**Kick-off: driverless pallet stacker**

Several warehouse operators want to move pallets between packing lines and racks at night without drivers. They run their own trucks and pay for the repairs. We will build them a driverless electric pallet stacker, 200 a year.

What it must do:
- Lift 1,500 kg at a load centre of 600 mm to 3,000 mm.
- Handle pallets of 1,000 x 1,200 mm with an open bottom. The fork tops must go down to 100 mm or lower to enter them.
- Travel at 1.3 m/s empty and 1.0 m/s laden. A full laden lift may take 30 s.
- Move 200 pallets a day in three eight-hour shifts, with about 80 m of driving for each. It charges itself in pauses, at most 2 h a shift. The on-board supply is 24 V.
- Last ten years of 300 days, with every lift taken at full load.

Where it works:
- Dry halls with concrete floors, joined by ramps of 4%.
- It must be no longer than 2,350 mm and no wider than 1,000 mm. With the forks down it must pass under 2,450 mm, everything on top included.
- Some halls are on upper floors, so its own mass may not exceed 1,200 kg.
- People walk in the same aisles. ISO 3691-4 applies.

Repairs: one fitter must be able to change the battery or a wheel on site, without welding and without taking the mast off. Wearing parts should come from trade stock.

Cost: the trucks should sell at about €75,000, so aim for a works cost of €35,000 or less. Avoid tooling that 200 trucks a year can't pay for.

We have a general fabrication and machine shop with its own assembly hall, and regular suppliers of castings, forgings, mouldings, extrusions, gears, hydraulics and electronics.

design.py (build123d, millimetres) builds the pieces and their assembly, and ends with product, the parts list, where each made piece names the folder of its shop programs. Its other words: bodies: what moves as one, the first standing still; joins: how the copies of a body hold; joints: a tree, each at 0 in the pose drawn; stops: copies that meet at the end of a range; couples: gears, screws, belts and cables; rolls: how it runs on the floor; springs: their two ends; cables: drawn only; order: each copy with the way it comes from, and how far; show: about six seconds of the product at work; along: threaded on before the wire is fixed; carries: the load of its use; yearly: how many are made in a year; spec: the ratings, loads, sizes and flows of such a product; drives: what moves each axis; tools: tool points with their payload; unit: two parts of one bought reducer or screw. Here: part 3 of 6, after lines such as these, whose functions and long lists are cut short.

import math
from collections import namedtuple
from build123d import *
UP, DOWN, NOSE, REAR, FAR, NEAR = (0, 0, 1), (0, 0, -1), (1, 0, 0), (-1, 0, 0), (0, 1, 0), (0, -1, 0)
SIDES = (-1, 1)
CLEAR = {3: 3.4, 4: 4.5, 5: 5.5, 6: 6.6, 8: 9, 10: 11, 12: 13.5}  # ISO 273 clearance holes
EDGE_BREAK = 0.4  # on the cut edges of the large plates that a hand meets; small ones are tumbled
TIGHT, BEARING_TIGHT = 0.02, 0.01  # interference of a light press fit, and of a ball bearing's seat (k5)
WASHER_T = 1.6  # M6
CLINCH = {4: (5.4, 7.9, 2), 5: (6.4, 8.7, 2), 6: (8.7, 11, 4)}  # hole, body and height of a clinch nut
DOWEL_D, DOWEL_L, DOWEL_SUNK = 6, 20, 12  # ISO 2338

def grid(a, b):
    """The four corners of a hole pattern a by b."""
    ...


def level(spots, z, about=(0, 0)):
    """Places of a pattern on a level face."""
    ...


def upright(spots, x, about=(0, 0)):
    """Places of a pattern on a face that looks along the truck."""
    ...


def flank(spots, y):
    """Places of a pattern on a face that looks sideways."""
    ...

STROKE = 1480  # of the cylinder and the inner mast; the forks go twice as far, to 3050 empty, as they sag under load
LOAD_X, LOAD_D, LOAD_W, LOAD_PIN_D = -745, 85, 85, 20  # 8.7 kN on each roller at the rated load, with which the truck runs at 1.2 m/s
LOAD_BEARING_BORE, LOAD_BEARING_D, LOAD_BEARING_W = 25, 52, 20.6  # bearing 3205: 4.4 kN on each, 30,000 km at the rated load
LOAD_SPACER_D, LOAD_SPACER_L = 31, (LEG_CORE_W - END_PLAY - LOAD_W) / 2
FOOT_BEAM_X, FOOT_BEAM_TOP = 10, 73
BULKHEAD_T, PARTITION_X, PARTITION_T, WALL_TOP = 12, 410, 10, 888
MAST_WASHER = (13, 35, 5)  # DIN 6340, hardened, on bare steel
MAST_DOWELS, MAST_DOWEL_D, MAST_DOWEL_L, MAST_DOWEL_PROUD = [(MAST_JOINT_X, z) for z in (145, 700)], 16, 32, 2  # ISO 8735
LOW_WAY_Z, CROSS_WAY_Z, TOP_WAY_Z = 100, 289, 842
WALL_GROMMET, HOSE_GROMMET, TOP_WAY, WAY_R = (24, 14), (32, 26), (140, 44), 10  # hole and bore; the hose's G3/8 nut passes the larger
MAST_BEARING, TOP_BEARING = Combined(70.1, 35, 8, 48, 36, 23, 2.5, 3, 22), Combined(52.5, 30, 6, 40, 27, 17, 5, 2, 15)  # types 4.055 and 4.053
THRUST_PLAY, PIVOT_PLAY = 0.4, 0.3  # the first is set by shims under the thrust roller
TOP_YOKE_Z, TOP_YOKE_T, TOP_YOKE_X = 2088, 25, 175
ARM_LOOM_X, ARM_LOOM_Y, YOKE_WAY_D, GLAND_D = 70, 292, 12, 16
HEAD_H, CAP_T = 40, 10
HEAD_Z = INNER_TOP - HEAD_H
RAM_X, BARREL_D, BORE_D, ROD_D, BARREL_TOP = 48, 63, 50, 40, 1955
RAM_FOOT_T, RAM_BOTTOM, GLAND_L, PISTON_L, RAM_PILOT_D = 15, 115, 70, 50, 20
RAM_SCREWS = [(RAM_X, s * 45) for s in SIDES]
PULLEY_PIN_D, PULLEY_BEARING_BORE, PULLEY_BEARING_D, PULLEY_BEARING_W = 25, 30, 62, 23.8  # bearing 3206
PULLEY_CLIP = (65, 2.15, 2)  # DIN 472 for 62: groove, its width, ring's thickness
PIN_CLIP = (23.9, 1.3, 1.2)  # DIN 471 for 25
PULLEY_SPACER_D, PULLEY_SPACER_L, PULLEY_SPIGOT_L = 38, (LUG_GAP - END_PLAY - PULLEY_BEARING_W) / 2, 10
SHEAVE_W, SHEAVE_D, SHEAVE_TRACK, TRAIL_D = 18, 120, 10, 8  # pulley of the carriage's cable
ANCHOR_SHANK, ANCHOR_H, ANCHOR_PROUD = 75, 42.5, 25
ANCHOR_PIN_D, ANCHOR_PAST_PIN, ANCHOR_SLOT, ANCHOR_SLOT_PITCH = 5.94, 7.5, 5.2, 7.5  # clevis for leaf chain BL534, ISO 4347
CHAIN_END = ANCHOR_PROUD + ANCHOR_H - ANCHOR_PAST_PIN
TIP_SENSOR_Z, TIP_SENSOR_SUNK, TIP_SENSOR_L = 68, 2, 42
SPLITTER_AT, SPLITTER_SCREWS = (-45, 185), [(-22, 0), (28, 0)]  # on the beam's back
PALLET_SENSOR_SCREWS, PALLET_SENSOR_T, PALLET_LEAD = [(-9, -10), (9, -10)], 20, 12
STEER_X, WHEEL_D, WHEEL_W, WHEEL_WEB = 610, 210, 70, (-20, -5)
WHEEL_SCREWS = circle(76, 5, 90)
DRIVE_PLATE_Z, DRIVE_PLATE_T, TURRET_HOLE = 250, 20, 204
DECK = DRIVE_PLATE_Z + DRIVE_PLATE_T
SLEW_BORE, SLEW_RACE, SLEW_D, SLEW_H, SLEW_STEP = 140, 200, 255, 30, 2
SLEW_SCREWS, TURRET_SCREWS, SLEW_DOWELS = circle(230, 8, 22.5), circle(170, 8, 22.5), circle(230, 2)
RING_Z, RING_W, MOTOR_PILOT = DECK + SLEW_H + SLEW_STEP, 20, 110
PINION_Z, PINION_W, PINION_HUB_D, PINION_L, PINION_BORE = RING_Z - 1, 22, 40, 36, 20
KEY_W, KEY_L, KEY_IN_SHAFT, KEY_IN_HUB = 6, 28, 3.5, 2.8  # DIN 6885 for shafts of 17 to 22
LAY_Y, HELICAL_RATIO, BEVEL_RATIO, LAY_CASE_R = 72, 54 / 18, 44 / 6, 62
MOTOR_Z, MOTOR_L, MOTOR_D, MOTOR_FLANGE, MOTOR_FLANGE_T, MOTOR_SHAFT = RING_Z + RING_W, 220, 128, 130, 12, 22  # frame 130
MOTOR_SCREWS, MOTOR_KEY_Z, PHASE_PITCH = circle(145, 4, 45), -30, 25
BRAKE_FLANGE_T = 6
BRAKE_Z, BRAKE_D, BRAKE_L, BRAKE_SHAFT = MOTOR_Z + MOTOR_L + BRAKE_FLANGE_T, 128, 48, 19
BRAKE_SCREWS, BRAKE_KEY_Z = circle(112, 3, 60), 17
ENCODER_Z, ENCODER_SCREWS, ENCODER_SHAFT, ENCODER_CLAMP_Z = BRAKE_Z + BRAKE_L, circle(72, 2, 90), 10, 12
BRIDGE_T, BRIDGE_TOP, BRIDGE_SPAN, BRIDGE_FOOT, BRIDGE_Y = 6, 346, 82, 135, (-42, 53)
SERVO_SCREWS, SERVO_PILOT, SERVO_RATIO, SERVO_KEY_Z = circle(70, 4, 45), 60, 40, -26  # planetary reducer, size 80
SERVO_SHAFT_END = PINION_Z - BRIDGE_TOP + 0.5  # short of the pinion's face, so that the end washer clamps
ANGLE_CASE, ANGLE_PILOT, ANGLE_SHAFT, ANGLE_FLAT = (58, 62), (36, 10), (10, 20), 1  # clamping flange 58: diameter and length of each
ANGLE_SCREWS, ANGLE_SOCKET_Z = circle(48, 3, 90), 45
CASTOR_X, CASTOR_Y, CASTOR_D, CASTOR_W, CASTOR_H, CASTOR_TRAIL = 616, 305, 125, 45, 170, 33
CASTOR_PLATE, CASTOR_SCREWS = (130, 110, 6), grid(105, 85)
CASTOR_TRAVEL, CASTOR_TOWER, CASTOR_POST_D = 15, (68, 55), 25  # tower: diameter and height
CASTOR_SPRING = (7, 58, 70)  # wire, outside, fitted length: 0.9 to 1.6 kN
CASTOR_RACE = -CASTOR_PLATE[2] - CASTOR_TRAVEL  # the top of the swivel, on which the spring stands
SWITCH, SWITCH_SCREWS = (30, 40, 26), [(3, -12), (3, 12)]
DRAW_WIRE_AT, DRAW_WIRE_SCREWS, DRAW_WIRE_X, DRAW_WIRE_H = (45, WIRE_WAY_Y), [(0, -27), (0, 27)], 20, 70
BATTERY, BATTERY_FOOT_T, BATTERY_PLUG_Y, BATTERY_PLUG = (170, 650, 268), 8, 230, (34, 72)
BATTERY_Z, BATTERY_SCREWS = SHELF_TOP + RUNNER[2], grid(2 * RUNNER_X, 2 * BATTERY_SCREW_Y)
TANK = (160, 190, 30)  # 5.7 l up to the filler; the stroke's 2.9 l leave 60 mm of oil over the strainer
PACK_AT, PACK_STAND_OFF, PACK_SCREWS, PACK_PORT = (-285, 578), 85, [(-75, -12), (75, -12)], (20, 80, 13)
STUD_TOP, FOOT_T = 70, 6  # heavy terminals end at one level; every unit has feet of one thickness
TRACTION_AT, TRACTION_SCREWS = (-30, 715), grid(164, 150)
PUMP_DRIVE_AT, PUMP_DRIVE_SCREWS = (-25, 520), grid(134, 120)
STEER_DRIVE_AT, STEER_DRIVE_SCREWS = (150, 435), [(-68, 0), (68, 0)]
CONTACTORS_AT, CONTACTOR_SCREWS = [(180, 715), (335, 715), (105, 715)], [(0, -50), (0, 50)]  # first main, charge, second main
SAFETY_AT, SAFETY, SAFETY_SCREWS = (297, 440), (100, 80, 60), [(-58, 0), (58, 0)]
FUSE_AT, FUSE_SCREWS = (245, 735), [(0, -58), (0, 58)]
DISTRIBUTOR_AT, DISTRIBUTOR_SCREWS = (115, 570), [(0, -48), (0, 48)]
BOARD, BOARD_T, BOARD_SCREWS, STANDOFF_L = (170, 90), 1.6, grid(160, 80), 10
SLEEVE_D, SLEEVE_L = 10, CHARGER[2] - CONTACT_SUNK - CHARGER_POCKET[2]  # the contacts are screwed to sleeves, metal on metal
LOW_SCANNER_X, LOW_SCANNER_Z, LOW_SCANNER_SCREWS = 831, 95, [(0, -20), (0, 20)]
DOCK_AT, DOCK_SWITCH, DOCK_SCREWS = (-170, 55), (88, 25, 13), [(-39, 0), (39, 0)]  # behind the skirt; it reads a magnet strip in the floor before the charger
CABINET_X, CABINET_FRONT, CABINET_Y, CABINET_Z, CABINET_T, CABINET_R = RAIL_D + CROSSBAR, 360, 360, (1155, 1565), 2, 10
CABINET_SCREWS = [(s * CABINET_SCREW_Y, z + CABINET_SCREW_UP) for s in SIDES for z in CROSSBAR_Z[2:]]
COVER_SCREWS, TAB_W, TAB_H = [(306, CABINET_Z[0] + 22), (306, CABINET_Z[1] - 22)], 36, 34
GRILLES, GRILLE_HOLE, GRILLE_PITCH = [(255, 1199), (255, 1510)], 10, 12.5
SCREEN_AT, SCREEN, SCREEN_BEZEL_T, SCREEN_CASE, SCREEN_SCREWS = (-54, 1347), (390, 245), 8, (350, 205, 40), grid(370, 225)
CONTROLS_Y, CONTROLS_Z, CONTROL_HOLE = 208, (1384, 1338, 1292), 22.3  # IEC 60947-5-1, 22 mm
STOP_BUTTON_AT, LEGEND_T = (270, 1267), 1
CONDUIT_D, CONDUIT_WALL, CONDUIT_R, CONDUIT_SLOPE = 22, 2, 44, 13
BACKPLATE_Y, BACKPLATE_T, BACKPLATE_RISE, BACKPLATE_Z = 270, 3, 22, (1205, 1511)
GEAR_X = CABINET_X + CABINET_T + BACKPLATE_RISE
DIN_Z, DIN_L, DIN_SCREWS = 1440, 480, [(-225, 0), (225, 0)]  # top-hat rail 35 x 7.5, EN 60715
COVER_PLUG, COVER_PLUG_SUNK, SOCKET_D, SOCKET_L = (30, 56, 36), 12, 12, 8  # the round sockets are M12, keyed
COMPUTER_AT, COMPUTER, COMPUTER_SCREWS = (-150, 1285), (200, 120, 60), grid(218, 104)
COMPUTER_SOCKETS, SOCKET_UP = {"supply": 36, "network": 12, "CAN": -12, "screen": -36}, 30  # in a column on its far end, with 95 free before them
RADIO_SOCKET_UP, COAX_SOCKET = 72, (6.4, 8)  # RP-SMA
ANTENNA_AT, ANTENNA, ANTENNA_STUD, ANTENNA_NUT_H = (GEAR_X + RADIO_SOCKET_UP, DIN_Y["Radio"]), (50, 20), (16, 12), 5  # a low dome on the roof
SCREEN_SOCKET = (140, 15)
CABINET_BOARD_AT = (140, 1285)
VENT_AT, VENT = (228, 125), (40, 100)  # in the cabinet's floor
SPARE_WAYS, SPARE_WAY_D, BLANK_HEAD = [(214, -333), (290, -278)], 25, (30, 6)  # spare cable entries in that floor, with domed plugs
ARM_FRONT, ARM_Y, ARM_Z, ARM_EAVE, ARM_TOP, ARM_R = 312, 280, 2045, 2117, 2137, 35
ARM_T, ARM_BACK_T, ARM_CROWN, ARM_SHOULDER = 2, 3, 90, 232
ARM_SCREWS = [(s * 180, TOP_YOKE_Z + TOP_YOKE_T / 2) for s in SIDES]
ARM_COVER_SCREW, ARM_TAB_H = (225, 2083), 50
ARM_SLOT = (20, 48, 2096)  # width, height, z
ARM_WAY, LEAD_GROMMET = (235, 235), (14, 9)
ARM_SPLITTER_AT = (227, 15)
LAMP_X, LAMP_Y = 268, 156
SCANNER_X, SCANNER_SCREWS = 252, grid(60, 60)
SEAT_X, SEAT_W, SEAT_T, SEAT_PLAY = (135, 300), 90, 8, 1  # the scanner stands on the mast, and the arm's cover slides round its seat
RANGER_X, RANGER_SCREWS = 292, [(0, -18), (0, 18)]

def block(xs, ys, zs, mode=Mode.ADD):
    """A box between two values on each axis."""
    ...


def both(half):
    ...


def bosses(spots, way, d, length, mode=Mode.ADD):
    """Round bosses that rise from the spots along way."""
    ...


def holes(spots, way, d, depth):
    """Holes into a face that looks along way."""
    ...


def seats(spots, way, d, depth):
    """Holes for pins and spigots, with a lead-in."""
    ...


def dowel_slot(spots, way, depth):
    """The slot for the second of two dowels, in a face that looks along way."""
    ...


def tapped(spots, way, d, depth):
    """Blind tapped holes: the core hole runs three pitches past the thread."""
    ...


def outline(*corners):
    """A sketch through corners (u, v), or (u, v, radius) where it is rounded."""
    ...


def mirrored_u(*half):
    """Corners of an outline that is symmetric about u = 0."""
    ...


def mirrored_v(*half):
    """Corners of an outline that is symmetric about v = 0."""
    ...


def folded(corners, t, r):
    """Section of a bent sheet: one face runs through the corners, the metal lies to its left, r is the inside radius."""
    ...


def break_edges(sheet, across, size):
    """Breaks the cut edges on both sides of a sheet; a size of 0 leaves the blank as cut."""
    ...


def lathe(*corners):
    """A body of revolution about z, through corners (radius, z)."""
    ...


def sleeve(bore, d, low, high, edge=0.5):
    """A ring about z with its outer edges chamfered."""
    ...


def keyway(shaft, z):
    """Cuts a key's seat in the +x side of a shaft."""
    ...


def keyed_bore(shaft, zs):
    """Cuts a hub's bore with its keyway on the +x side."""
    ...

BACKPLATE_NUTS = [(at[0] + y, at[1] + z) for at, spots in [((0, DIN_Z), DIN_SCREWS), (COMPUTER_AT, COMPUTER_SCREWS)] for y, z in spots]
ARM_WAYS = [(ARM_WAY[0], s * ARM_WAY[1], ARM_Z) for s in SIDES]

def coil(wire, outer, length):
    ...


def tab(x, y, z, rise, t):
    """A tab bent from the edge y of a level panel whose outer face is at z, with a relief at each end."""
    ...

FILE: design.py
def make_cabinet_cover(edge=EDGE_BREAK):
    t, (low, high), y = CABINET_T, CABINET_Z, CABINET_Y
    with BuildPart() as cover:
        extrude(Pos(0, 0, low) * folded([(CABINET_X, -y), (CABINET_FRONT, -y), (CABINET_FRONT, y), (CABINET_X, y)], t, CABINET_R), high - low, dir=UP)
        with BuildSketch(Plane.XZ):
            with Locations(*GRILLES):
                with GridLocations(GRILLE_PITCH, GRILLE_PITCH, 4, 4):
                    Rectangle(GRILLE_HOLE, GRILLE_HOLE)
            with Locations(STOP_BUTTON_AT):
                Circle(CONTROL_HOLE / 2)
            with Locations(*COVER_SCREWS):
                Circle(CLEAR[4] / 2)
        extrude(amount=y, both=True, mode=Mode.SUBTRACT)
        with BuildSketch(Plane.YZ.offset(CABINET_FRONT)):
            with Locations(SCREEN_AT):
                RectangleRounded(SCREEN_CASE[0] + 1, SCREEN_CASE[1] + 1, 1.5)
                with Locations(*SCREEN_SCREWS):
                    Circle(CLEAR[4] / 2)
            with Locations(*[(CONTROLS_Y, z) for z in CONTROLS_Z]):
                Circle(CONTROL_HOLE / 2)
        extrude(amount=-t, mode=Mode.SUBTRACT)
        break_edges(cover, NOSE, edge)
    return cover.part


def make_backplate():
    back, t, (low, high) = CABINET_X + CABINET_T, BACKPLATE_T, BACKPLATE_Z
    section = [(back + t, CABINET_Z[0] + 10), (back + t, low), (GEAR_X, low), (GEAR_X, high), (back + t, high), (back + t, CABINET_Z[1] - 14)]
    with BuildPart() as plate:
        extrude(Plane.XZ * folded(section, t, t), BACKPLATE_Y, both=True)
        holes(upright(CABINET_SCREWS, back), REAR, CLEAR[8], t)
        holes(upright(BACKPLATE_NUTS, GEAR_X), NOSE, CLINCH[5][0], t)
        holes(upright(BOARD_SCREWS, GEAR_X, CABINET_BOARD_AT), NOSE, 3, t)
    return plate.part


def arm_gable(drop, y):
    """The roof line across the arm."""
    return mirrored_u((y, ARM_EAVE - drop), (ARM_SHOULDER, ARM_EAVE - drop), (ARM_CROWN, ARM_TOP - drop))


def arm_plan(play):
    y = ARM_Y - ARM_T - play
    return outline(*mirrored_v((TOP_YOKE_X - 1, y), (ARM_FRONT - ARM_T - play, y, ARM_R - ARM_T - play)))


def make_arm_back(edge=EDGE_BREAK):
    t, y, (x, z) = ARM_BACK_T, ARM_Y - ARM_T, ARM_COVER_SCREW
    with BuildPart() as back:
        extrude(Plane.XZ * folded([(TOP_YOKE_X, ARM_TOP), (TOP_YOKE_X, ARM_Z), (ARM_FRONT, ARM_Z)], t, t), y, both=True)
        extrude(arm_plan(0.3), ARM_TOP, dir=UP, mode=Mode.INTERSECT)
        extrude(Plane.YZ * outline(*arm_gable(ARM_T + 0.3, ARM_Y), (-ARM_Y, 0), (ARM_Y, 0)), ARM_FRONT, dir=NOSE, mode=Mode.INTERSECT)
        break_edges(back, UP, edge)  # the tabs lie hidden, and stay as cut
        for s in SIDES:
            tab(x, s * y, ARM_Z, ARM_TAB_H, t)
            holes([(x, s * y, z)], (0, s, 0), CLINCH[4][0], t)
        holes(upright(ARM_SCREWS, TOP_YOKE_X), REAR, CLEAR[8], t)
        holes([(LAMP_X, s * LAMP_Y, ARM_Z) for s in SIDES], DOWN, CONTROL_HOLE, t)
        holes(ARM_WAYS, DOWN, LEAD_GROMMET[0], t)
        holes(level(SPLITTER_SCREWS, ARM_Z, ARM_SPLITTER_AT), DOWN, 3, t)
        block((TOP_YOKE_X, TOP_YOKE_X + t), both(SEAT_W / 2 + SEAT_PLAY), (ARM_TOP - SEAT_T - SEAT_PLAY, ARM_TOP), Mode.SUBTRACT)
        holes(level(RANGER_SCREWS, ARM_Z, (RANGER_X, 0)), DOWN, CLEAR[4], t)
    return back.part


def make_arm_wall(edge=EDGE_BREAK):
    width, height, z = ARM_SLOT
    with BuildPart() as wall:
        extrude(Pos(0, 0, ARM_Z) * folded([(TOP_YOKE_X, -ARM_Y), (ARM_FRONT, -ARM_Y), (ARM_FRONT, ARM_Y), (TOP_YOKE_X, ARM_Y)], ARM_T, ARM_R - ARM_T), ARM_TOP - ARM_Z + 1, dir=UP)
        extrude(Plane.YZ * outline(*arm_gable(0, ARM_Y + 1), (-ARM_Y - 1, 0), (ARM_Y + 1, 0)), ARM_FRONT + 1, dir=NOSE, mode=Mode.INTERSECT)
        with BuildSketch(Plane.YZ.offset(ARM_FRONT)):
            with Locations((0, z)):
                RectangleRounded(width, height, 3)
        extrude(amount=-ARM_T, mode=Mode.SUBTRACT)
        for s in SIDES:
            holes(flank([ARM_COVER_SCREW], s * ARM_Y), (0, s, 0), CLEAR[4], ARM_T)
        break_edges(wall, NOSE, edge)
    return wall.part

def make_arm_roof(edge=EDGE_BREAK):
    with BuildPart() as roof:
        extrude(Plane.YZ.offset(TOP_YOKE_X) * folded(arm_gable(0, ARM_Y), ARM_T, 3), ARM_FRONT - TOP_YOKE_X, dir=NOSE)
        extrude(arm_plan(0.1), ARM_TOP + 1, dir=UP, mode=Mode.INTERSECT)
        y = SEAT_W / 2 + SEAT_PLAY
        extrude(Pos(0, 0, ARM_TOP) * outline(*mirrored_v((SEAT_X[0], y), (SEAT_X[1] + SEAT_PLAY, y, 10))), ARM_T, dir=DOWN, mode=Mode.SUBTRACT)
        break_edges(roof, UP, edge)
    return roof.part


# Standard parts

CAP_HEAD = {3: (5.5, 2.5), 4: (7, 3), 5: (8.5, 4), 6: (10, 5), 8: (13, 6), 10: (16, 8)}  # ISO 4762: head, key
BUTTON_HEAD = {4: (7.6, 2.2, 2.5), 5: (9.5, 2.75, 3), 6: (10.5, 3.3, 4), 8: (14, 4.4, 5), 10: (17.5, 5.5, 6), 12: (21, 6.6, 8)}  # ISO 7380: head, height, key


def socket(key, top, depth):
    with BuildSketch(Plane.XY.offset(top)) as hexagon:
        RegularPolygon(key / 2, 6, major_radius=False)
    extrude(hexagon.sketch, depth, dir=DOWN, mode=Mode.SUBTRACT)


def shank(d, length):
    return [(0, -length), (d / 2 - 0.1 * d, -length), (d / 2, 0.1 * d - length)]


def make_cap_screw(d, length):
    head, key = CAP_HEAD[d]
    with BuildPart() as screw:
        add(lathe(*shank(d, length), (d / 2, 0), (head / 2, 0), (head / 2, 0.9 * d), (head / 2 - 0.1 * d, d), (0, d)))
        socket(key, d, 0.55 * d)
    return screw.part


def make_button_screw(d, length):
    head, height, key = BUTTON_HEAD[d]
    with BuildPart() as screw:
        add(lathe(*shank(d, length), (d / 2, 0), (head / 2, 0), (head / 2, 0.4 * height, 0.3 * height), (0.65 * key, height), (0, height)))
        socket(key, height, 0.6 * height)
    return screw.part


def make_runner_screw():
    with BuildPart() as screw:
        add(lathe(*shank(4, 12), (2, -2.48), (4.48, 0), (0, 0)))
        socket(2.5, 0, 1.8)
    return screw.part


def make_dowel():
    r = DOWEL_D / 2
    return lathe((0, 0), (r - 0.6, 0), (r, 0.6), (r, DOWEL_L - 0.6), (r - 0.6, DOWEL_L), (0, DOWEL_L))


def make_mast_dowel():
    """Its outer end is z = 0, with the thread for a puller."""
    r = MAST_DOWEL_D / 2
    with BuildPart() as dowel:
        add(lathe((0, 0), (r - 0.8, 0), (r, -0.8), (r, 2 - MAST_DOWEL_L), (r - 0.6, -MAST_DOWEL_L), (0, -MAST_DOWEL_L)))
        tapped([(0, 0, 0)], UP, 8, 16)
    return dowel.part


def make_mast_washer():
    bore, d, t = MAST_WASHER
    return sleeve(bore, d, 0, t)


def make_set_screw(d, length, key):
    with BuildPart() as screw:
        add(lathe(*shank(d, length), (d / 2, 0), (0, 0)))
        socket(key, 0, 0.6 * d)
    return screw.part


def make_nut(d, across, height):
    with BuildPart() as nut:
        with BuildSketch():
            RegularPolygon(across / 2, 6, major_radius=False)
            Circle(d / 2, mode=Mode.SUBTRACT)
        extrude(amount=height)
    return nut.part


def make_washer(d):
    return lathe((3.2, 0), (d / 2, 0), (d / 2, WASHER_T), (3.2, WASHER_T))


def make_contact_sleeve():
    return sleeve(6.4, SLEEVE_D, 0, SLEEVE_L, 0.3)


def make_clinch_nut(d):
    hole, body, height = CLINCH[d]
    return lathe((d / 2, -0.9), (hole / 2, -0.9), (hole / 2, 0), (body / 2, 0), (body / 2, height), (d / 2, height))


def make_standoff():
    with BuildPart() as standoff:
        with BuildSketch():
            RegularPolygon(2.75, 6, major_radius=False)
        extrude(amount=STANDOFF_L)
        bosses([(0, 0, 0)], DOWN, 3, 6)
        holes([(0, 0, STANDOFF_L)], UP, 3, 7)
    return standoff.part


def make_parallel_key():
    with BuildPart() as key:
        with BuildSketch(Plane((0, 0, 0), x_dir=UP, z_dir=NOSE)):
            SlotOverall(KEY_L, KEY_W)
        extrude(amount=KEY_W)
    return key.part


def circlip(bore, d, t):
    with BuildPart() as clip:
        add(lathe((bore / 2, 0), (d / 2, 0), (d / 2, t), (bore / 2, t)))
        block((0, d), both(d / 14), (0, t), Mode.SUBTRACT)
    return clip.part


def make_pulley_circlip():
    return circlip(55, PULLEY_CLIP[0], PULLEY_CLIP[2])


def make_pin_circlip():
    return circlip(PIN_CLIP[0], 30.5, PIN_CLIP[2])


def raceway(d, middle):
    """The track on which two rings hold each other."""
    return [(d / 2, middle - 3), (d / 2 + 3, middle), (d / 2, middle + 3)]


def inner_ring(bore, d, width):
    half = width / 2
    return lathe((bore / 2, -half), (d / 2, -half), *raceway(d, 0), (d / 2, half), (bore / 2, half))


def outer_ring(inner, d, width):
    half, r, out = width / 2, inner / 2 + 0.05, d / 2
    return lathe((out, 1 - half), (out - 1, -half), (r, -half), *raceway(2 * r, 0), (r, half), (out - 1, half), (out, half - 1))


def make_load_bearing_inner():
    return inner_ring(LOAD_BEARING_BORE, LOAD_SPACER_D + 2, LOAD_BEARING_W)


def make_load_bearing_outer():
    return outer_ring(LOAD_SPACER_D + 2, LOAD_BEARING_D, LOAD_BEARING_W)


def make_pulley_bearing_inner():
    return inner_ring(PULLEY_BEARING_BORE, PULLEY_SPACER_D + 2, PULLEY_BEARING_W)


def make_pulley_bearing_outer():
    return outer_ring(PULLEY_SPACER_D + 2, PULLEY_BEARING_D, PULLEY_BEARING_W)


# A combined bearing is taken off its pivot for welding and painting; z = 0 is the face on which the pivot is welded


def ring_span(size):
    return size.h - size.back - size.width, size.h - size.back


def roller_pivot(size):
    """Pivot, collar and seat, hollow for the thrust roller."""
    r, seat_r, room, (low, high) = (size.pivot - PIVOT_PLAY) / 2, (size.pivot + TIGHT) / 2, size.thrust / 2 + 2.5, ring_span(size)
    return lathe((0, -size.pivot_l), (r - 1, -size.pivot_l), (r, 1 - size.pivot_l), (r, 0), (size.collar / 2, 0), (size.collar / 2, low - 0.5), (seat_r, low - 0.5),
                 (seat_r, high - 4), (seat_r - 1, high - 3), (room, high - 3), (room, low), (0, low))


def roller_hub(size):
    """Inner ring and cover, with the thrust roller."""
    bore, r, (low, high) = size.pivot / 2, size.pivot / 2 + 4, ring_span(size)
    with BuildPart() as hub:
        add(lathe((bore, low), (bore + 0.5, low - 0.5), (r, low - 0.5), *raceway(2 * r, (low + high) / 2), (r, high), (0, high), (0, high - 2.5), (bore, high - 2.5)))
        bosses([(-size.thrust / 4, 0, size.h - size.thrust / 2)], NOSE, size.thrust, size.thrust / 2)
    return hub.part


def roller_ring(size):
    r, (low, high) = size.pivot / 2 + 4.05, ring_span(size)
    return lathe((size.d / 2, low, size.r), (r, low), *raceway(2 * r, (low + high) / 2), (r, high), (size.d / 2, high, size.r))


def make_roller_stub():
    return roller_pivot(MAST_BEARING)


def make_mast_roller_hub():
    return roller_hub(MAST_BEARING)


def make_mast_roller():
    return roller_ring(MAST_BEARING)


def make_top_pivot():
    return roller_pivot(TOP_BEARING)


def make_top_roller_hub():
    return roller_hub(TOP_BEARING)


def make_top_roller():
    return roller_ring(TOP_BEARING)


def ribbed_spigot(bore):
    """Corners of a thin spigot whose three ribs are squeezed in a tube's bore."""
    r = bore / 2
    return [(r - 0.5, 0), *[corner for z in (-2, -5, -8) for corner in ((r - 0.5, z), (r + 0.2, z), (r + 0.2, z - 0.6), (r - 0.5, z - 1.5))], (r - 0.5, -11), (r - 1.4, -11)]


def make_conduit_bush():
    bore, r = CONDUIT_D - 2 * CONDUIT_WALL, CONDUIT_D / 2 - 0.2
    return lathe((bore / 2 - 1.4, 1.5, 1), (r, 1.5, 1), (r, 0), *ribbed_spigot(bore))


def make_grommet(hole, bore, t):
    """Pushed in until its barb snaps behind the sheet, whose outer face is z = 0."""
    r = hole / 2
    return lathe((bore / 2, 2), (r + 2.5, 2, 0.8), (r + 2.5, 0), (r, 0), (r, -t), (r + 0.7, -t), (r - 0.5, -t - 4), (bore / 2, -t - 4))


def make_edge_trim():
    """Lines a way in the partition, whose face toward the nose is z = 0."""
    width, height = TOP_WAY
    with BuildPart() as trim:
        for over, z, depth in [(3, 2, 2), (0, 0, PARTITION_T), (0.7, -PARTITION_T, 1.5)]:
            with BuildSketch(Plane.XY.offset(z)):
                RectangleRounded(width + 2 * over, height + 2 * over, WAY_R + over)
                RectangleRounded(width - 3, height - 3, WAY_R - 1.5, mode=Mode.SUBTRACT)
            extrude(amount=-depth)
    return trim.part


def make_floor_vent():
    """Snaps into the cabinet's floor, whose underside is z = 0."""
    width, length = VENT
    with BuildPart() as vent:
        for over, z, depth in [(3, 0, -1.5), (0, 0, CABINET_T), (0.5, CABINET_T, 1.5)]:
            with BuildSketch(Plane.XY.offset(z)):
                RectangleRounded(width + 2 * over, length + 2 * over, 3 + over)
            extrude(amount=depth)
        block(both(width / 2 - 1.2), both(length / 2 - 1.2), (0, CABINET_T + 1.5), Mode.SUBTRACT)
        with GridLocations(7, 0, 5, 1):
            Box(2, length - 12, 4, mode=Mode.SUBTRACT)
    return vent.part


def make_hole_plug():
    """Snaps into the cabinet's floor, whose underside is z = 0."""
    r, (head, height), t, wall = SPARE_WAY_D / 2, BLANK_HEAD, CABINET_T, 1.2
    with BuildPart() as plug:
        add(lathe((0, height), (head / 2, height, height - 1), (head / 2, 0), (r, 0), (r, -t), (r + 0.4, -t), (r - 0.6, -t - 5), (r - wall, -t - 5), (r - wall, 0),
                  (r - wall, wall), (head / 2 - wall, wall), (head / 2 - wall, height - wall, height - 3), (0, height - wall)))
        with PolarLocations(r, 6):  # slits between the prongs
            Box(4, 2, t + 5, align=(Align.CENTER, Align.CENTER, Align.MAX), mode=Mode.SUBTRACT)
    return plug.part


def make_cable_gland():
    with BuildPart() as gland:
        add(make_nut(TRAIL_D, 22, 18))
        add(lathe((TRAIL_D / 2, -15), (GLAND_D / 2, -15), (GLAND_D / 2, 0), (9.5, 0), (9.5, 25, 4), (TRAIL_D / 2, 25)))
    return gland.part


# Wheels


def make_load_roller():
    half, r, bore, shoulder = LOAD_W / 2, LOAD_D / 2, (LOAD_BEARING_D - TIGHT) / 2, LOAD_W / 2 - LOAD_BEARING_W
    return lathe((bore, -half), (r, -half, 3), (r, half, 3), (bore, half), (bore, shoulder), (bore - 3, shoulder), (bore - 3, -shoulder), (bore, -shoulder))


def make_castor_plate():
    """Top plate, with the spring's tower and the post's guide."""
    (length, width, t), (d, top), post, roof = CASTOR_PLATE, CASTOR_TOWER, CASTOR_POST_D / 2 + 0.05, CASTOR_RACE + CASTOR_SPRING[2]
    with BuildPart() as plate:
        with BuildSketch():
            RectangleRounded(length, width, 10)
            Circle(d / 2 - 1, mode=Mode.SUBTRACT)
            with Locations(*CASTOR_SCREWS):
                Circle(CLEAR[10] / 2, mode=Mode.SUBTRACT)
        extrude(amount=-t)
        add(lathe((post, 1 - t), (20, 1 - t), (20, roof), (d / 2 - 4, roof), (d / 2 - 4, -t), (d / 2, -t), (d / 2, top, 3), (post, top)))
    return plate.part


def make_castor_post():
    """Post with its stop, the swivel's upper race and the king pin."""
    r, z, top = CASTOR_POST_D / 2, CASTOR_RACE, CASTOR_TOWER[1]
    return lathe((0, top + 5), (r + 5, top + 5), (r + 5, top), (r, top), (r, z), (34, z), (34, z - 7), (8, z - 7), (8, z - 19.2), (13, z - 19.2), (13, z - 22), (0, z - 22))


def make_castor_spring():
    return coil(*CASTOR_SPRING)


def make_castor_fork():
    axle, half, top = CASTOR_D / 2 - CASTOR_H, CASTOR_W / 2 + 2, CASTOR_RACE - 13
    with BuildPart() as fork:
        extrude(Plane.XZ * outline((36, top), (-36, top), (-CASTOR_TRAIL - 18, axle - 16, 12), (-CASTOR_TRAIL + 14, axle - 16, 12), (36, top - 13)), half + 5, both=True)
        block(both(90), both(half), (top - 6, -CASTOR_H), Mode.SUBTRACT)
        bosses([(0, 0, top)], UP, 68, 5.9)
        holes([(0, 0, CASTOR_RACE)], UP, 16.1, 20)
        bosses([(-CASTOR_TRAIL, -half - 8, axle)], FAR, 15, 2 * half + 16)
    return fork.part


def make_castor_wheel():
    half, r = CASTOR_W / 2, CASTOR_D / 2
    return lathe((7.55, -half - 1.8), (15, -half - 1.8), (18, -10), (46, -10), (48, -half), (r, -half, 7), (r, half, 7), (48, half), (46, 10), (18, 10), (15, half + 1.8), (7.55, half + 1.8))


def make_drive_wheel_hub():
    """Its z axis is the truck's y."""
    half, (low, high) = WHEEL_W / 2, WHEEL_WEB
    with BuildPart() as hub:
        add(lathe((20, low), (56, low), (62, -half), (80, -half), (80, half), (68, half), (62, high), (20, high)))
        holes(level(WHEEL_SCREWS, high), UP, CLEAR[10], high - low)
    return hub.part


def make_drive_wheel_tyre():
    half, r = WHEEL_W / 2, WHEEL_D / 2
    return lathe((80, -half), (r, -half, 6), (r, half, 6), (80, half))



AXLE = Plane((0, 0, WHEEL_D / 2), x_dir=NOSE, z_dir=FAR).location


def gear_case(small, large, low, high, mode):
    """The case round the helical pair."""
    with BuildSketch(Plane.XY.offset(low)) as plan:
        sine = (large - small) / LAY_Y
        cosine = math.sqrt(1 - sine * sine)
        Circle(small)
        add(outline(*mirrored_u((small * cosine, -small * sine), (large * cosine, LAY_Y - large * sine))))
        with Locations((0, LAY_Y)):
            Circle(large)
    extrude(plan.sketch, high - low, dir=UP, mode=mode)


def make_gearbox_housing():
    with BuildPart() as housing:
        add(lathe((0, 246), (50, 246), (50, DRIVE_PLATE_Z), (95, DRIVE_PLATE_Z), (95, DECK), (SLEW_BORE / 2 - 0.03, DECK), (SLEW_BORE / 2 - 0.03, RING_Z - 2),
                  (SLEW_BORE / 2 - 1, RING_Z - 1), (MOTOR_PILOT / 2 - 0.03, RING_Z - 1), (MOTOR_PILOT / 2 - 0.03, RING_Z + 9), (MOTOR_PILOT / 2 - 1, RING_Z + 10), (0, RING_Z + 10)))
        gear_case(50, LAY_CASE_R, 214, 248, Mode.ADD)
        bosses([(0, LAY_Y, 150)], UP, 58, 66)
        add(AXLE * lathe((0, 10), (39, 10), (39, 40), (80, 40, 8), (80, 110, 8), (44, 110), (44, 122, 3), (0, 122)))
        gear_case(26, LAY_CASE_R - 5, 221, 241, Mode.SUBTRACT)
        add(AXLE * lathe((0, 9), (31, 9), (31, 37), (27, 37), (27, 47), (72, 47), (72, 100), (31, 100), (31, 118), (0, 118)), mode=Mode.SUBTRACT)
        bosses([(0, LAY_Y, 150)], UP, 30.1, 72, Mode.SUBTRACT)
        bosses([(0, 0, 240)], UP, 32.1, 20, Mode.SUBTRACT)
        bosses([(0, 0, 260)], UP, 45.1, 60, Mode.SUBTRACT)
        holes(level(TURRET_SCREWS, DECK), UP, 10, DECK - DRIVE_PLATE_Z)
    return housing.part


def make_gearbox_input():
    with BuildPart() as shaft:
        add(lathe((0, 224), (17.5, 224), (17.5, 238), (16, 238), (16, 260.1), (22.5, 260.1), (22.5, MOTOR_Z - 4), (0, MOTOR_Z - 4)))
        keyed_bore(MOTOR_SHAFT, (DECK, MOTOR_Z))
    return shaft.part


def make_gearbox_lay_shaft():
    return lathe((0, 150), (8, 150), (10.5, 171), (15, 178), (15, 223), (LAY_Y - 18, 223), (LAY_Y - 18, 239), (0, 239))


def make_gearbox_output():
    """Wheel flange, shaft and crown wheel."""
    low, high = WHEEL_WEB
    with BuildPart() as shaft:
        add(lathe((0, low + 3), (19, low + 3), (19.98, low + 4), (19.98, high), (50, high), (50, 8), (15, 8), (15, 37.1), (19, 37.1), (19, 89), (44, 89), (46, 81), (66, 83.4),
                  (66, 96), (19, 96), (19, 99.9), (15, 99.9), (15, 117), (0, 117)))
        holes(level(WHEEL_SCREWS, high), DOWN, 10, 13)
    return shaft.part


def make_gearbox_bearing():
    return sleeve(30.06, 62, 0, 17, 1)


def make_gearbox_seal():
    return sleeve(30.06, 62, 0, 7)


def make_slewing_inner_ring():
    top, r = SLEW_H + SLEW_STEP, SLEW_RACE / 2
    with BuildPart() as ring:
        add(lathe((SLEW_BORE / 2 + 1, 0), (r, 0), *raceway(2 * r, SLEW_H / 2), (r, top), (SLEW_BORE / 2, top), (SLEW_BORE / 2, 1)))
        holes(level(TURRET_SCREWS, top), UP, CLEAR[10], top)
    return ring.part


def make_slewing_outer_ring():
    r = SLEW_RACE / 2 + 0.05
    with BuildPart() as ring:
        add(lathe((SLEW_D / 2, 0), (r, 0), *raceway(2 * r, SLEW_H / 2), (r, SLEW_H), (SLEW_D / 2 - 1, SLEW_H), (SLEW_D / 2, SLEW_H - 1)))
        with Locations(*level(SLEW_SCREWS, SLEW_H)):
            CounterBoreHole(CLEAR[10] / 2, 8.75, 11)
        seats(level(SLEW_DOWELS[:1], 0), DOWN, DOWEL_D + TIGHT, DOWEL_SUNK)
        dowel_slot(level(SLEW_DOWELS, 0), DOWN, DOWEL_SUNK)
    return ring.part


def make_traction_motor():
    r = MOTOR_D / 2
    with BuildPart() as frame:
        with BuildSketch():
            RectangleRounded(MOTOR_FLANGE, MOTOR_FLANGE, 14)
            with Locations(*MOTOR_SCREWS):
                Circle(CLEAR[8] / 2, mode=Mode.SUBTRACT)
        extrude(amount=MOTOR_FLANGE_T)
        add(lathe((0, -3.5), (MOTOR_PILOT / 2 - 1, -3.5), (MOTOR_PILOT / 2 - 0.02, -2.5), (MOTOR_PILOT / 2 - 0.02, 1), (r, 1), (r, MOTOR_L), (0, MOTOR_L)))
        with Locations((0, 0, MOTOR_L / 2)):
            with PolarLocations(r, 22, 30, 314):  # grooves between the cooling ribs
                Box(12, 8, MOTOR_L - 60, mode=Mode.SUBTRACT)
        block((r - 8, r + 38), both(42), (120, 185))  # terminal box
        bosses([(r + 19, k * PHASE_PITCH, 185) for k in (-1, 0, 1)], UP, 18, 14)
        bosses([(0, 0, 25)], UP, 110, MOTOR_L - 50, Mode.SUBTRACT)
        holes([(0, 0, MOTOR_L)], UP, 25.06, MOTOR_L + 4)
        holes(level(BRAKE_SCREWS, MOTOR_L), UP, 6, 15)
    return frame.part


def make_traction_stator():
    return sleeve(68, 110, 40, MOTOR_L - 40, 6)


def make_traction_rotor():
    low, high, top = MOTOR_SHAFT / 2, BRAKE_SHAFT / 2, ENCODER_Z - MOTOR_Z
    with BuildPart() as rotor:
        add(lathe((0, -48), (low - 1, -48), (low, -47), (low, -4), (12.5, -4), (12.5, 25.1), (16, 25.1), (16, 50), (33.3, 50), (33.3, MOTOR_L - 50), (16, MOTOR_L - 50), (16, MOTOR_L - 25.1),
                  (12.5, MOTOR_L - 25.1), (12.5, MOTOR_L), (high, MOTOR_L), (high, top - 5), (high - 1, top - 4), (ENCODER_SHAFT / 2, top - 4), (ENCODER_SHAFT / 2, top + 19),
                  (4, top + 20), (0, top + 20)))
        keyway(MOTOR_SHAFT, MOTOR_KEY_Z)
        keyway(BRAKE_SHAFT, BRAKE_Z - MOTOR_Z + BRAKE_KEY_Z)
    return rotor.part


def make_brake_flange():
    """The disc's steel counter face, on the motor's end."""
    with BuildPart() as flange:
        add(sleeve(36, BRAKE_D, -BRAKE_FLANGE_T, 0))
        holes(level(BRAKE_SCREWS, 0), UP, CLEAR[6], BRAKE_FLANGE_T)
    return flange.part


def make_brake_body():
    """Coil body and armature plate, on three sleeves."""
    with BuildPart() as body:
        add(sleeve(34.1, BRAKE_D, 16.2, BRAKE_L, 1.2))
        add(sleeve(34.1, BRAKE_D - 1, 9, 16))
        bosses(level(BRAKE_SCREWS, 0), UP, 10, 17)
        holes(level(BRAKE_SCREWS, BRAKE_L), UP, CLEAR[6], BRAKE_L)
        holes(level(ENCODER_SCREWS, BRAKE_L), UP, 4, 10)
    return body.part


def make_brake_disc():
    with BuildPart() as disc:
        add(lathe((0, 0.1), (50, 0.1), (50, 8.9), (17, 8.9), (17, 32), (0, 32)))
        keyed_bore(BRAKE_SHAFT, (0, 32))
    return disc.part


def make_encoder_body():
    with BuildPart() as body:
        with BuildSketch(Plane.XY):
            SlotCenterToCenter(2 * ENCODER_SCREWS[0][1], 16, rotation=90)
            with Locations(*ENCODER_SCREWS):
                Circle(CLEAR[4] / 2, mode=Mode.SUBTRACT)
        extrude(amount=3)
        add(lathe((0, 0), (29, 0), (29, 40, 2), (0, 40)))
        for s in SIDES:  # one socket for the controller, one for the safety relay
            bosses([(s * 26, 0, 26)], (s, 0, 0), SOCKET_D, 12)
        bosses([(0, 0, 0)], UP, 18.5, 24, Mode.SUBTRACT)
        holes([(29, 0, ENCODER_CLAMP_Z)], NOSE, 4, 29)  # lets the key reach the hub's screw
    return body.part


def make_encoder_hub():
    with BuildPart() as hub:
        add(sleeve(ENCODER_SHAFT + 0.02, 18.4, 0.5, 23.9))
        holes([(9.2, 0, ENCODER_CLAMP_Z)], NOSE, 3, 9.2)
    return hub.part


def make_steering_reducer():
    with BuildPart() as case:
        add(lathe((12.53, -3), (SERVO_PILOT / 2, -3), (SERVO_PILOT / 2, 0), (40, 0), (40, 74), (39, 75), (6.5, 75), (6.5, 62), (30, 62), (30, 17), (12.53, 17)))
        holes(level(SERVO_SCREWS, 0), DOWN, 5, 12)
    return case.part


def make_steering_output():
    """Output shaft and planet carrier."""
    r, end = PINION_BORE / 2, SERVO_SHAFT_END
    with BuildPart() as shaft:
        add(lathe((0, end), (r - 1, end), (r, end + 1), (r, PINION_Z + PINION_L - BRIDGE_TOP), (12.5, PINION_Z + PINION_L - BRIDGE_TOP), (12.5, 17.1), (29, 17.1), (29, 61.9),
                  (6.5, 61.9), (6.5, 30), (0, 30)))
        keyway(PINION_BORE, SERVO_KEY_Z)
        holes([(0, 0, end)], DOWN, 6, 16)  # centre hole DIN 332 M6
    return shaft.part


SERVO_PLUGS = [(42, 170), (39, 198)]


def make_steering_motor():
    with BuildPart() as motor:
        block(both(30), both(30), (75, 185))
        chamfer(motor.edges().filter_by(Axis.Z), 6)
        add(sleeve(0, 54, 185, 212, 2))  # absolute encoder
        for y, z in SERVO_PLUGS:
            bosses([(0, y, z)], NEAR, 14, 14)
        add(lathe((0, 75), (6.03, 75), (6.03, 90), (17, 90), (17, 170), (6.03, 170), (6.03, 200), (0, 200)), mode=Mode.SUBTRACT)
    return motor.part


def make_steering_rotor():
    return lathe((0, 32), (6, 32), (6, 90.1), (16.4, 90.1), (16.4, 169.9), (6, 169.9), (6, 198), (0, 198))


def make_angle_encoder():
    """Its flange is z = 0."""
    (d, length), (pilot, pilot_l), bore = ANGLE_CASE, ANGLE_PILOT, ANGLE_SHAFT[0] / 2 + 0.03
    with BuildPart() as case:
        add(lathe((bore, -pilot_l), (pilot / 2 - 0.5, -pilot_l), (pilot / 2, 0.5 - pilot_l), (pilot / 2, 0), (d / 2, 0), (d / 2, length, 2), (0, length),
                  (0, 20.1), (15, 20.1), (15, 11.9), (bore, 11.9)))
        bosses([(0, d / 2 - 2, ANGLE_SOCKET_Z)], FAR, SOCKET_D, SOCKET_L + 2)
        holes(level(ANGLE_SCREWS, 0), DOWN, 4, 8)
    return case.part


def make_angle_shaft():
    """Shaft and code disc."""
    r, shoulder = ANGLE_SHAFT[0] / 2, -ANGLE_PILOT[1]
    end = shoulder - ANGLE_SHAFT[1]
    with BuildPart() as shaft:
        add(lathe((0, end), (r - 0.5, end), (r, end + 0.5), (r, 12), (14, 12), (14, 20), (0, 20)))
        block((r - ANGLE_FLAT, r), both(r), (end, shoulder - 2), Mode.SUBTRACT)
    return shaft.part


# Hydraulics and chains

RAM_TOP = BARREL_TOP - GLAND_L


def make_cylinder_barrel():
    r, foot = BARREL_D / 2, FOOT_BEAM_TOP
    with BuildPart() as barrel:
        with BuildSketch(Plane.XY.offset(foot)):
            RectangleRounded(BARREL_D + 1, 116, 10)
            with Locations(*[(0, y) for _, y in RAM_SCREWS]):
                Circle(CLEAR[10] / 2, mode=Mode.SUBTRACT)
        extrude(amount=RAM_FOOT_T)
        add(lathe((0, foot - 12), (RAM_PILOT_D / 2 - 1, foot - 12), (RAM_PILOT_D / 2 - 0.1, foot - 11), (RAM_PILOT_D / 2 - 0.1, foot), (r, foot), (r, BARREL_TOP - 2),
                  (r - 2, BARREL_TOP),
                  (ROD_D / 2 + 0.04, BARREL_TOP), (ROD_D / 2 + 0.04, RAM_TOP), (BORE_D / 2, RAM_TOP), (BORE_D / 2, RAM_BOTTOM), (0, RAM_BOTTOM)))
        bosses([(0, 0, LOW_WAY_Z)], NOSE, 22, r + 22)  # port G3/8 with its hose-burst valve
        holes([(r + 22, 0, LOW_WAY_Z)], NOSE, 8, r + 26)
        holes([(0, 0, RAM_BOTTOM)], UP, 6, RAM_BOTTOM - LOW_WAY_Z)
    return barrel.part


def make_cylinder_rod():
    """Piston, stop tube and rod."""
    r, piston, pilot, stop, top = ROD_D / 2, BORE_D / 2 - 0.04, RAM_PILOT_D / 2 - 0.1, RAM_TOP - STROKE, HEAD_Z + HEAD_H - 1
    with BuildPart() as rod:
        add(lathe((0, RAM_BOTTOM), (piston, RAM_BOTTOM), (piston, RAM_BOTTOM + PISTON_L), (r + 4, RAM_BOTTOM + PISTON_L), (r + 4, stop), (r, stop), (r, HEAD_Z), (pilot, HEAD_Z),
                  (pilot, top - 1), (pilot - 1, top), (0, top)))
        holes([(0, 0, top)], UP, 10, 26)
    return rod.part


def make_chain_anchor():
    """Its threaded shank passes the plate whose top is z = 0."""
    with BuildPart() as anchor:
        bosses([(0, 0, ANCHOR_PROUD)], DOWN, 12, ANCHOR_SHANK)
        block(both(9), both(11), (ANCHOR_PROUD, ANCHOR_PROUD + ANCHOR_H))
        chamfer(anchor.edges().filter_by(Axis.Y), 2.5)
        for y in both(ANCHOR_SLOT_PITCH / 2):  # a pair of the chain's leaves lies in each slot
            block(both(9), (y - ANCHOR_SLOT / 2, y + ANCHOR_SLOT / 2), (ANCHOR_PROUD + 20, ANCHOR_PROUD + ANCHOR_H), Mode.SUBTRACT)
        bosses([(0, -13, CHAIN_END)], FAR, ANCHOR_PIN_D, 26)
    return anchor.part


PACK_STUDS, PACK_MOTOR_SCREWS = [(0, 74, 185), (0, 74, 150)], grid(100, 100)


def make_pack_block():
    """Valve block with its foot and gear pump; the origin lies on the pack's axis."""
    with BuildPart() as valves:
        block((-PACK_STAND_OFF, 62), both(60), both(28))
        block((-PACK_STAND_OFF, 10 - PACK_STAND_OFF), both(92), both(24))
        holes(upright(PACK_SCREWS, 10 - PACK_STAND_OFF), NOSE, CLEAR[10], 10)
        bosses([PACK_PORT], NEAR, 22, 20)  # port G3/8
        bosses([(62, 30, 0)], NOSE, 20, 24)  # relief valve
        bosses([(62, -22, 0)], NOSE, 38, 52)  # lowering valve
        block((76, 102), (-35, -9), (15, 40))  # its plug
        bosses([(0, 0, -28)], DOWN, 104, 12)  # spigot of the tank
        holes(level(PACK_MOTOR_SCREWS, 28), UP, 6, 14)
        block(both(32), both(28), (-100, -28))  # pump
        bosses([(0, 0, -100)], DOWN, 14, 150)  # suction pipe
        bosses([(0, 0, -250)], DOWN, 60, 28)  # strainer
    return valves.part


def make_pack_motor():
    with BuildPart() as motor:
        add(lathe((0, 28), (57, 28), (57, 218, 8), (0, 218)))
        block(both(59), both(59), (28, 38))
        holes(level(PACK_MOTOR_SCREWS, 38), UP, CLEAR[6], 10)
        bosses(PACK_STUDS, NEAR, 12, 20)
    return motor.part


def make_pack_tank():
    length, width, r = TANK
    with BuildPart() as tank:
        for wall, mode in ((0, Mode.ADD), (3, Mode.SUBTRACT)):
            with BuildSketch(Plane.XY.offset(-40 - wall)):
                RectangleRounded(length - 2 * wall, width - 2 * wall, r - wall)
            extrude(amount=2 * wall - 255, mode=mode)
            bosses([(0, 0, -28)], DOWN, 110 - 2 * wall, 12 + wall, mode)
        bosses([(length / 2 - 1.5, 0, -65)], NOSE, 30, 20)  # filler
    return tank.part


def make_tank_clamp():
    with BuildPart() as band:
        add(sleeve(110, 112, -38.5, -29.5, 0.2))
        bosses([(60, -14, -34)], FAR, 9, 28)  # worm
    return band.part


# Bought electrics; each stands on z = 0


def unit(size, screws, d, foot=FOOT_T):
    """A case on a foot plate that reaches past its screws."""
    width, height, depth = size
    reach = [max(size[k] / 2, max(abs(spot[k]) for spot in screws) + d + 2) for k in (0, 1)]
    with BuildPart() as case:
        block(both(width / 2), both(height / 2), (0, depth))
        fillet(case.edges().filter_by(Axis.Z), 3)
        block(both(reach[0]), both(reach[1]), (0, foot))
        holes(level(screws, depth), UP, CLEAR[d], depth)
    return case.part


def studded(size, screws, studs):
    """A unit with heavy terminals on its face."""
    with BuildPart() as case:
        add(unit(size, screws, 5))
        bosses(level(studs, size[2]), UP, 16, STUD_TOP - size[2])
    return case.part


PLUS_STUD, MINUS_STUD, PHASE_STUDS = 65, 25, [(-40 + k * PHASE_PITCH, 45) for k in (-1, 0, 1)]
TRACTION_STUDS = [(PLUS_STUD, 0), (MINUS_STUD, 0), *PHASE_STUDS]
PUMP_DRIVE_STUDS = [(PLUS_STUD - 5, 35), (MINUS_STUD - 5, 35), (-50, 35), (-50, 0)]
CONTACTOR_STUDS, FUSE_STUDS = [(-20, 0), (20, 0)], [(0, 36), (0, -20)]


def make_traction_controller():
    return studded((180, 134, 58), TRACTION_SCREWS, TRACTION_STUDS)


def make_pump_controller():
    return studded((150, 104, 58), PUMP_DRIVE_SCREWS, PUMP_DRIVE_STUDS)


def make_contactor():
    return studded((62, 80, 58), CONTACTOR_SCREWS, CONTACTOR_STUDS)


def make_main_fuse():
    return studded((34, 100, 50), FUSE_SCREWS, FUSE_STUDS)


def make_steering_drive():
    return unit((120, 76, 40), STEER_DRIVE_SCREWS, 5)


def make_safety_relay():
    return unit(SAFETY, SAFETY_SCREWS, 5)

def make_distributor():
    return unit((50, 80, 40), DISTRIBUTOR_SCREWS, 5)


def make_battery():
    (_, length, height), (a, b) = BATTERY, BATTERY_PLUG
    with BuildPart() as battery:
        add(unit(BATTERY, BATTERY_SCREWS, 8, BATTERY_FOOT_T))
        with Locations((0, BATTERY_PLUG_Y, height)):  # keyed socket
            Box(a + 12, b + 12, 28)
            Box(a, b, 40, mode=Mode.SUBTRACT)
        for s in SIDES:  # hand grips, with a lip to pull on
            block(both(50), (s * length / 2, s * (length / 2 - 30)), (height - 75, height - 40), Mode.SUBTRACT)
            block(both(50), (s * (length / 2 - 6), s * (length / 2 - 30)), (height - 40, height - 15), Mode.SUBTRACT)
    return battery.part


def plug(width, length, sunk, proud):
    with BuildPart() as body:
        block(both(width / 2 + TIGHT), both(length / 2 + TIGHT), (-sunk, proud))
        chamfer(body.edges().group_by(Axis.Z)[0], 1.5)
    return body.part


def make_battery_plug():
    return plug(*BATTERY_PLUG, 20, 50)


def make_cover_plug():
    return plug(*COVER_PLUG[:2], COVER_PLUG_SUNK, COVER_PLUG[2])


def make_limit_switch():
    """Inductive; it looks along -x."""
    length, width, height = SWITCH
    with BuildPart() as switch:
        block(both(length / 2), both(width / 2), (0, height))
        fillet(switch.edges().filter_by(Axis.Z), 2)
        holes(level(SWITCH_SCREWS, height), UP, CLEAR[4], height)
    return switch.part


def make_dock_switch():
    length, width, height = DOCK_SWITCH
    with BuildPart() as switch:
        block(both(length / 2), both(width / 2), (0, height))
        fillet(switch.edges().filter_by(Axis.Z), 2)
        holes(level(DOCK_SCREWS, height), UP, CLEAR[4], height)
    return switch.part


def make_draw_wire_encoder():
    with BuildPart() as encoder:
        add(unit((60, 40, DRAW_WIRE_H - 8), DRAW_WIRE_SCREWS, 5))
        bosses([(DRAW_WIRE_X - DRAW_WIRE_AT[0], 0, 0)], UP, 8, DRAW_WIRE_H)
    return encoder.part


def make_splitter():
    return unit((36, 34, 24), SPLITTER_SCREWS, 3, 3)


def make_pallet_sensor():
    with BuildPart() as sensor:
        block(both(17), both(20), (0, PALLET_SENSOR_T))
        fillet(sensor.edges().filter_by(Axis.Z), 3)
        holes(level(PALLET_SENSOR_SCREWS, PALLET_SENSOR_T), UP, CLEAR[4], PALLET_SENSOR_T)
    return sensor.part


def make_tip_sensor():
    """A plain threaded barrel, whose window is z = 0."""
    return lathe((0, 0), (5.5, 0), (6, -0.5), (6, -36), (4.5, -36), (4.5, -TIP_SENSOR_L), (0, -TIP_SENSOR_L))


def make_low_scanner():
    with BuildPart() as base:
        block(both(28), both(30), (0, 42))
        fillet(base.edges().filter_by(Axis.Z), 8)
        holes(level(LOW_SCANNER_SCREWS, 0), DOWN, 4, 9)
    return base.part


def make_low_scanner_hood():
    return lathe((0, 42), (26, 42), (22, 82, 4), (0, 82))


def make_scanner_base():
    with BuildPart() as base:
        block(both(43), both(43), (0, 34))
        fillet(base.edges().filter_by(Axis.Z), 16)
        add(lathe((0, 34), (41, 34), (36, 52), (0, 52)))
        holes(level(SCANNER_SCREWS, 0), DOWN, 4, 9)
        bosses([(0, 0, 0)], DOWN, SOCKET_D, SOCKET_L)
    return base.part


def make_scanner_window():
    return lathe((0, 52), (27, 52), (30, 86), (0, 86))


def make_scanner_cap():
    return lathe((0, 86), (39, 86), (39, 95, 4), (0, 98))


def make_ranger():
    with BuildPart() as sensor:
        block(both(16), both(26), (0, 74))
        fillet(sensor.edges().filter_by(Axis.Z), 3)
        holes(level(RANGER_SCREWS, 0), DOWN, 4, 9)
    return sensor.part


def make_lamp_base():
    return lathe((0, -16), (11, -16), (11, 0), (36, 0), (36, 6, 2), (25, 14), (25, 36), (0, 36))


def make_lamp_lens():
    return lathe((0, 36), (22, 36), (22, 68, 14), (0, 68))


def make_lamp_nut():
    return make_nut(22, 28, 6)


def make_screen():
    with BuildPart() as screen:
        block(both(SCREEN[0] / 2), both(SCREEN[1] / 2), (0, SCREEN_BEZEL_T))
        fillet(screen.edges().filter_by(Axis.Z), 5)
        block(both(SCREEN_CASE[0] / 2), both(SCREEN_CASE[1] / 2), (-SCREEN_CASE[2], 0))
        block(both(SCREEN_CASE[0] / 2), both(SCREEN_CASE[1] / 2), (SCREEN_BEZEL_T - 3, SCREEN_BEZEL_T), Mode.SUBTRACT)
        holes(level(SCREEN_SCREWS, 0), DOWN, 4, SCREEN_BEZEL_T - 1)
        bosses([(*SCREEN_SOCKET, -SCREEN_CASE[2])], DOWN, SOCKET_D, SOCKET_L)
    return screen.part


def make_screen_glass():
    with BuildPart() as glass:
        block(both(SCREEN_CASE[0] / 2 - 1.5), both(SCREEN_CASE[1] / 2 - 1.5), (SCREEN_BEZEL_T - 3, SCREEN_BEZEL_T - 1))
    return glass.part


BARREL_22 = [(0, -18), (11, -18), (11, 0), (14.75, 0)]  # M22 barrel and bezel of every control


def make_push_button():
    return lathe(*BARREL_22, (14.75, 9), (12.5, 11), (11.2, 11), (11.2, 10), (0, 10))


def make_key_switch():
    with BuildPart() as switch:
        add(lathe(*BARREL_22, (14.75, 8), (13, 10), (0, 10)))
        block(both(3), both(11), (10, 26))
        fillet(switch.edges().group_by(Axis.Z)[-1].filter_by(Axis.X), 5)
    return switch.part


def make_stop_button():
    return lathe(*BARREL_22, (14.75, 10), (11, 12), (11, 19), (20, 19), (20, 29, 4), (0, 33))


def make_stop_legend():
    return sleeve(CONTROL_HOLE, 60, 0, LEGEND_T, 0.2)


def make_key_legend():
    return sleeve(CONTROL_HOLE, 50, 0, LEGEND_T, 0.2)


def make_contact_block():
    """Ring nut and contacts; z = 0 bears on the panel's back."""
    with BuildPart() as contacts:
        bosses([(0, 0, 0)], UP, 28, 8)
        block(both(15), both(19), (8, 46))
        bosses([(0, 0, 0)], UP, 22, 18, Mode.SUBTRACT)
    return contacts.part


def make_din_rail():
    with BuildPart() as rail:
        section = mirrored_u((13.5, 0), (13.5, 6.5), (17.5, 6.5), (17.5, 7.5), (12.5, 7.5), (12.5, 1))
        extrude(Plane.YZ * outline(*section), DIN_L / 2, both=True)
        holes(level(DIN_SCREWS, 1), UP, CLEAR[5], 1)
    return rail.part


DIN_SIZES = {"Cover socket": (45, 90, 45), "Network switch": (40, 110, 85), "Radio": (40, 100, 85), "Converter": (55, 100, 100), "Terminal row": (100, 60, 48)}


def make_din_unit(name):
    width, height, depth = DIN_SIZES[name]
    with BuildPart() as case:
        block(both(width / 2), both(height / 2), (4, depth))
        chamfer(case.edges().group_by(Axis.Z)[-1].filter_by(Axis.X), 8)
        extrude(Plane.YZ * outline(*mirrored_u((16, 4), (16, 6.5), (17.5, 6.5), (17.5, 7.5))), width, both=True, mode=Mode.SUBTRACT)
    return case.part


def make_cover_socket():
    depth = DIN_SIZES["Cover socket"][2]
    with BuildPart() as case:
        add(make_din_unit("Cover socket"))
        block(both(COVER_PLUG[0] / 2), both(COVER_PLUG[1] / 2), (depth - COVER_PLUG_SUNK, depth), Mode.SUBTRACT)
    return case.part


def make_radio():
    with BuildPart() as case:
        add(make_din_unit("Radio"))
        bosses([(0, DIN_SIZES["Radio"][1] / 2, RADIO_SOCKET_UP)], FAR, *COAX_SOCKET)
    return case.part


def make_antenna():
    """Its foot is z = 0; the lead leaves through the stud."""
    (d, height), (stud, length) = ANTENNA, ANTENNA_STUD
    return lathe((0, -length), (stud / 2, -length), (stud / 2, 0), (d / 2, 0), (d / 2 - 2, height, 10), (0, height))


COMPUTER_MOUTHS = [(COMPUTER[0] / 2 + SOCKET_L, up, SOCKET_UP) for up in COMPUTER_SOCKETS.values()]
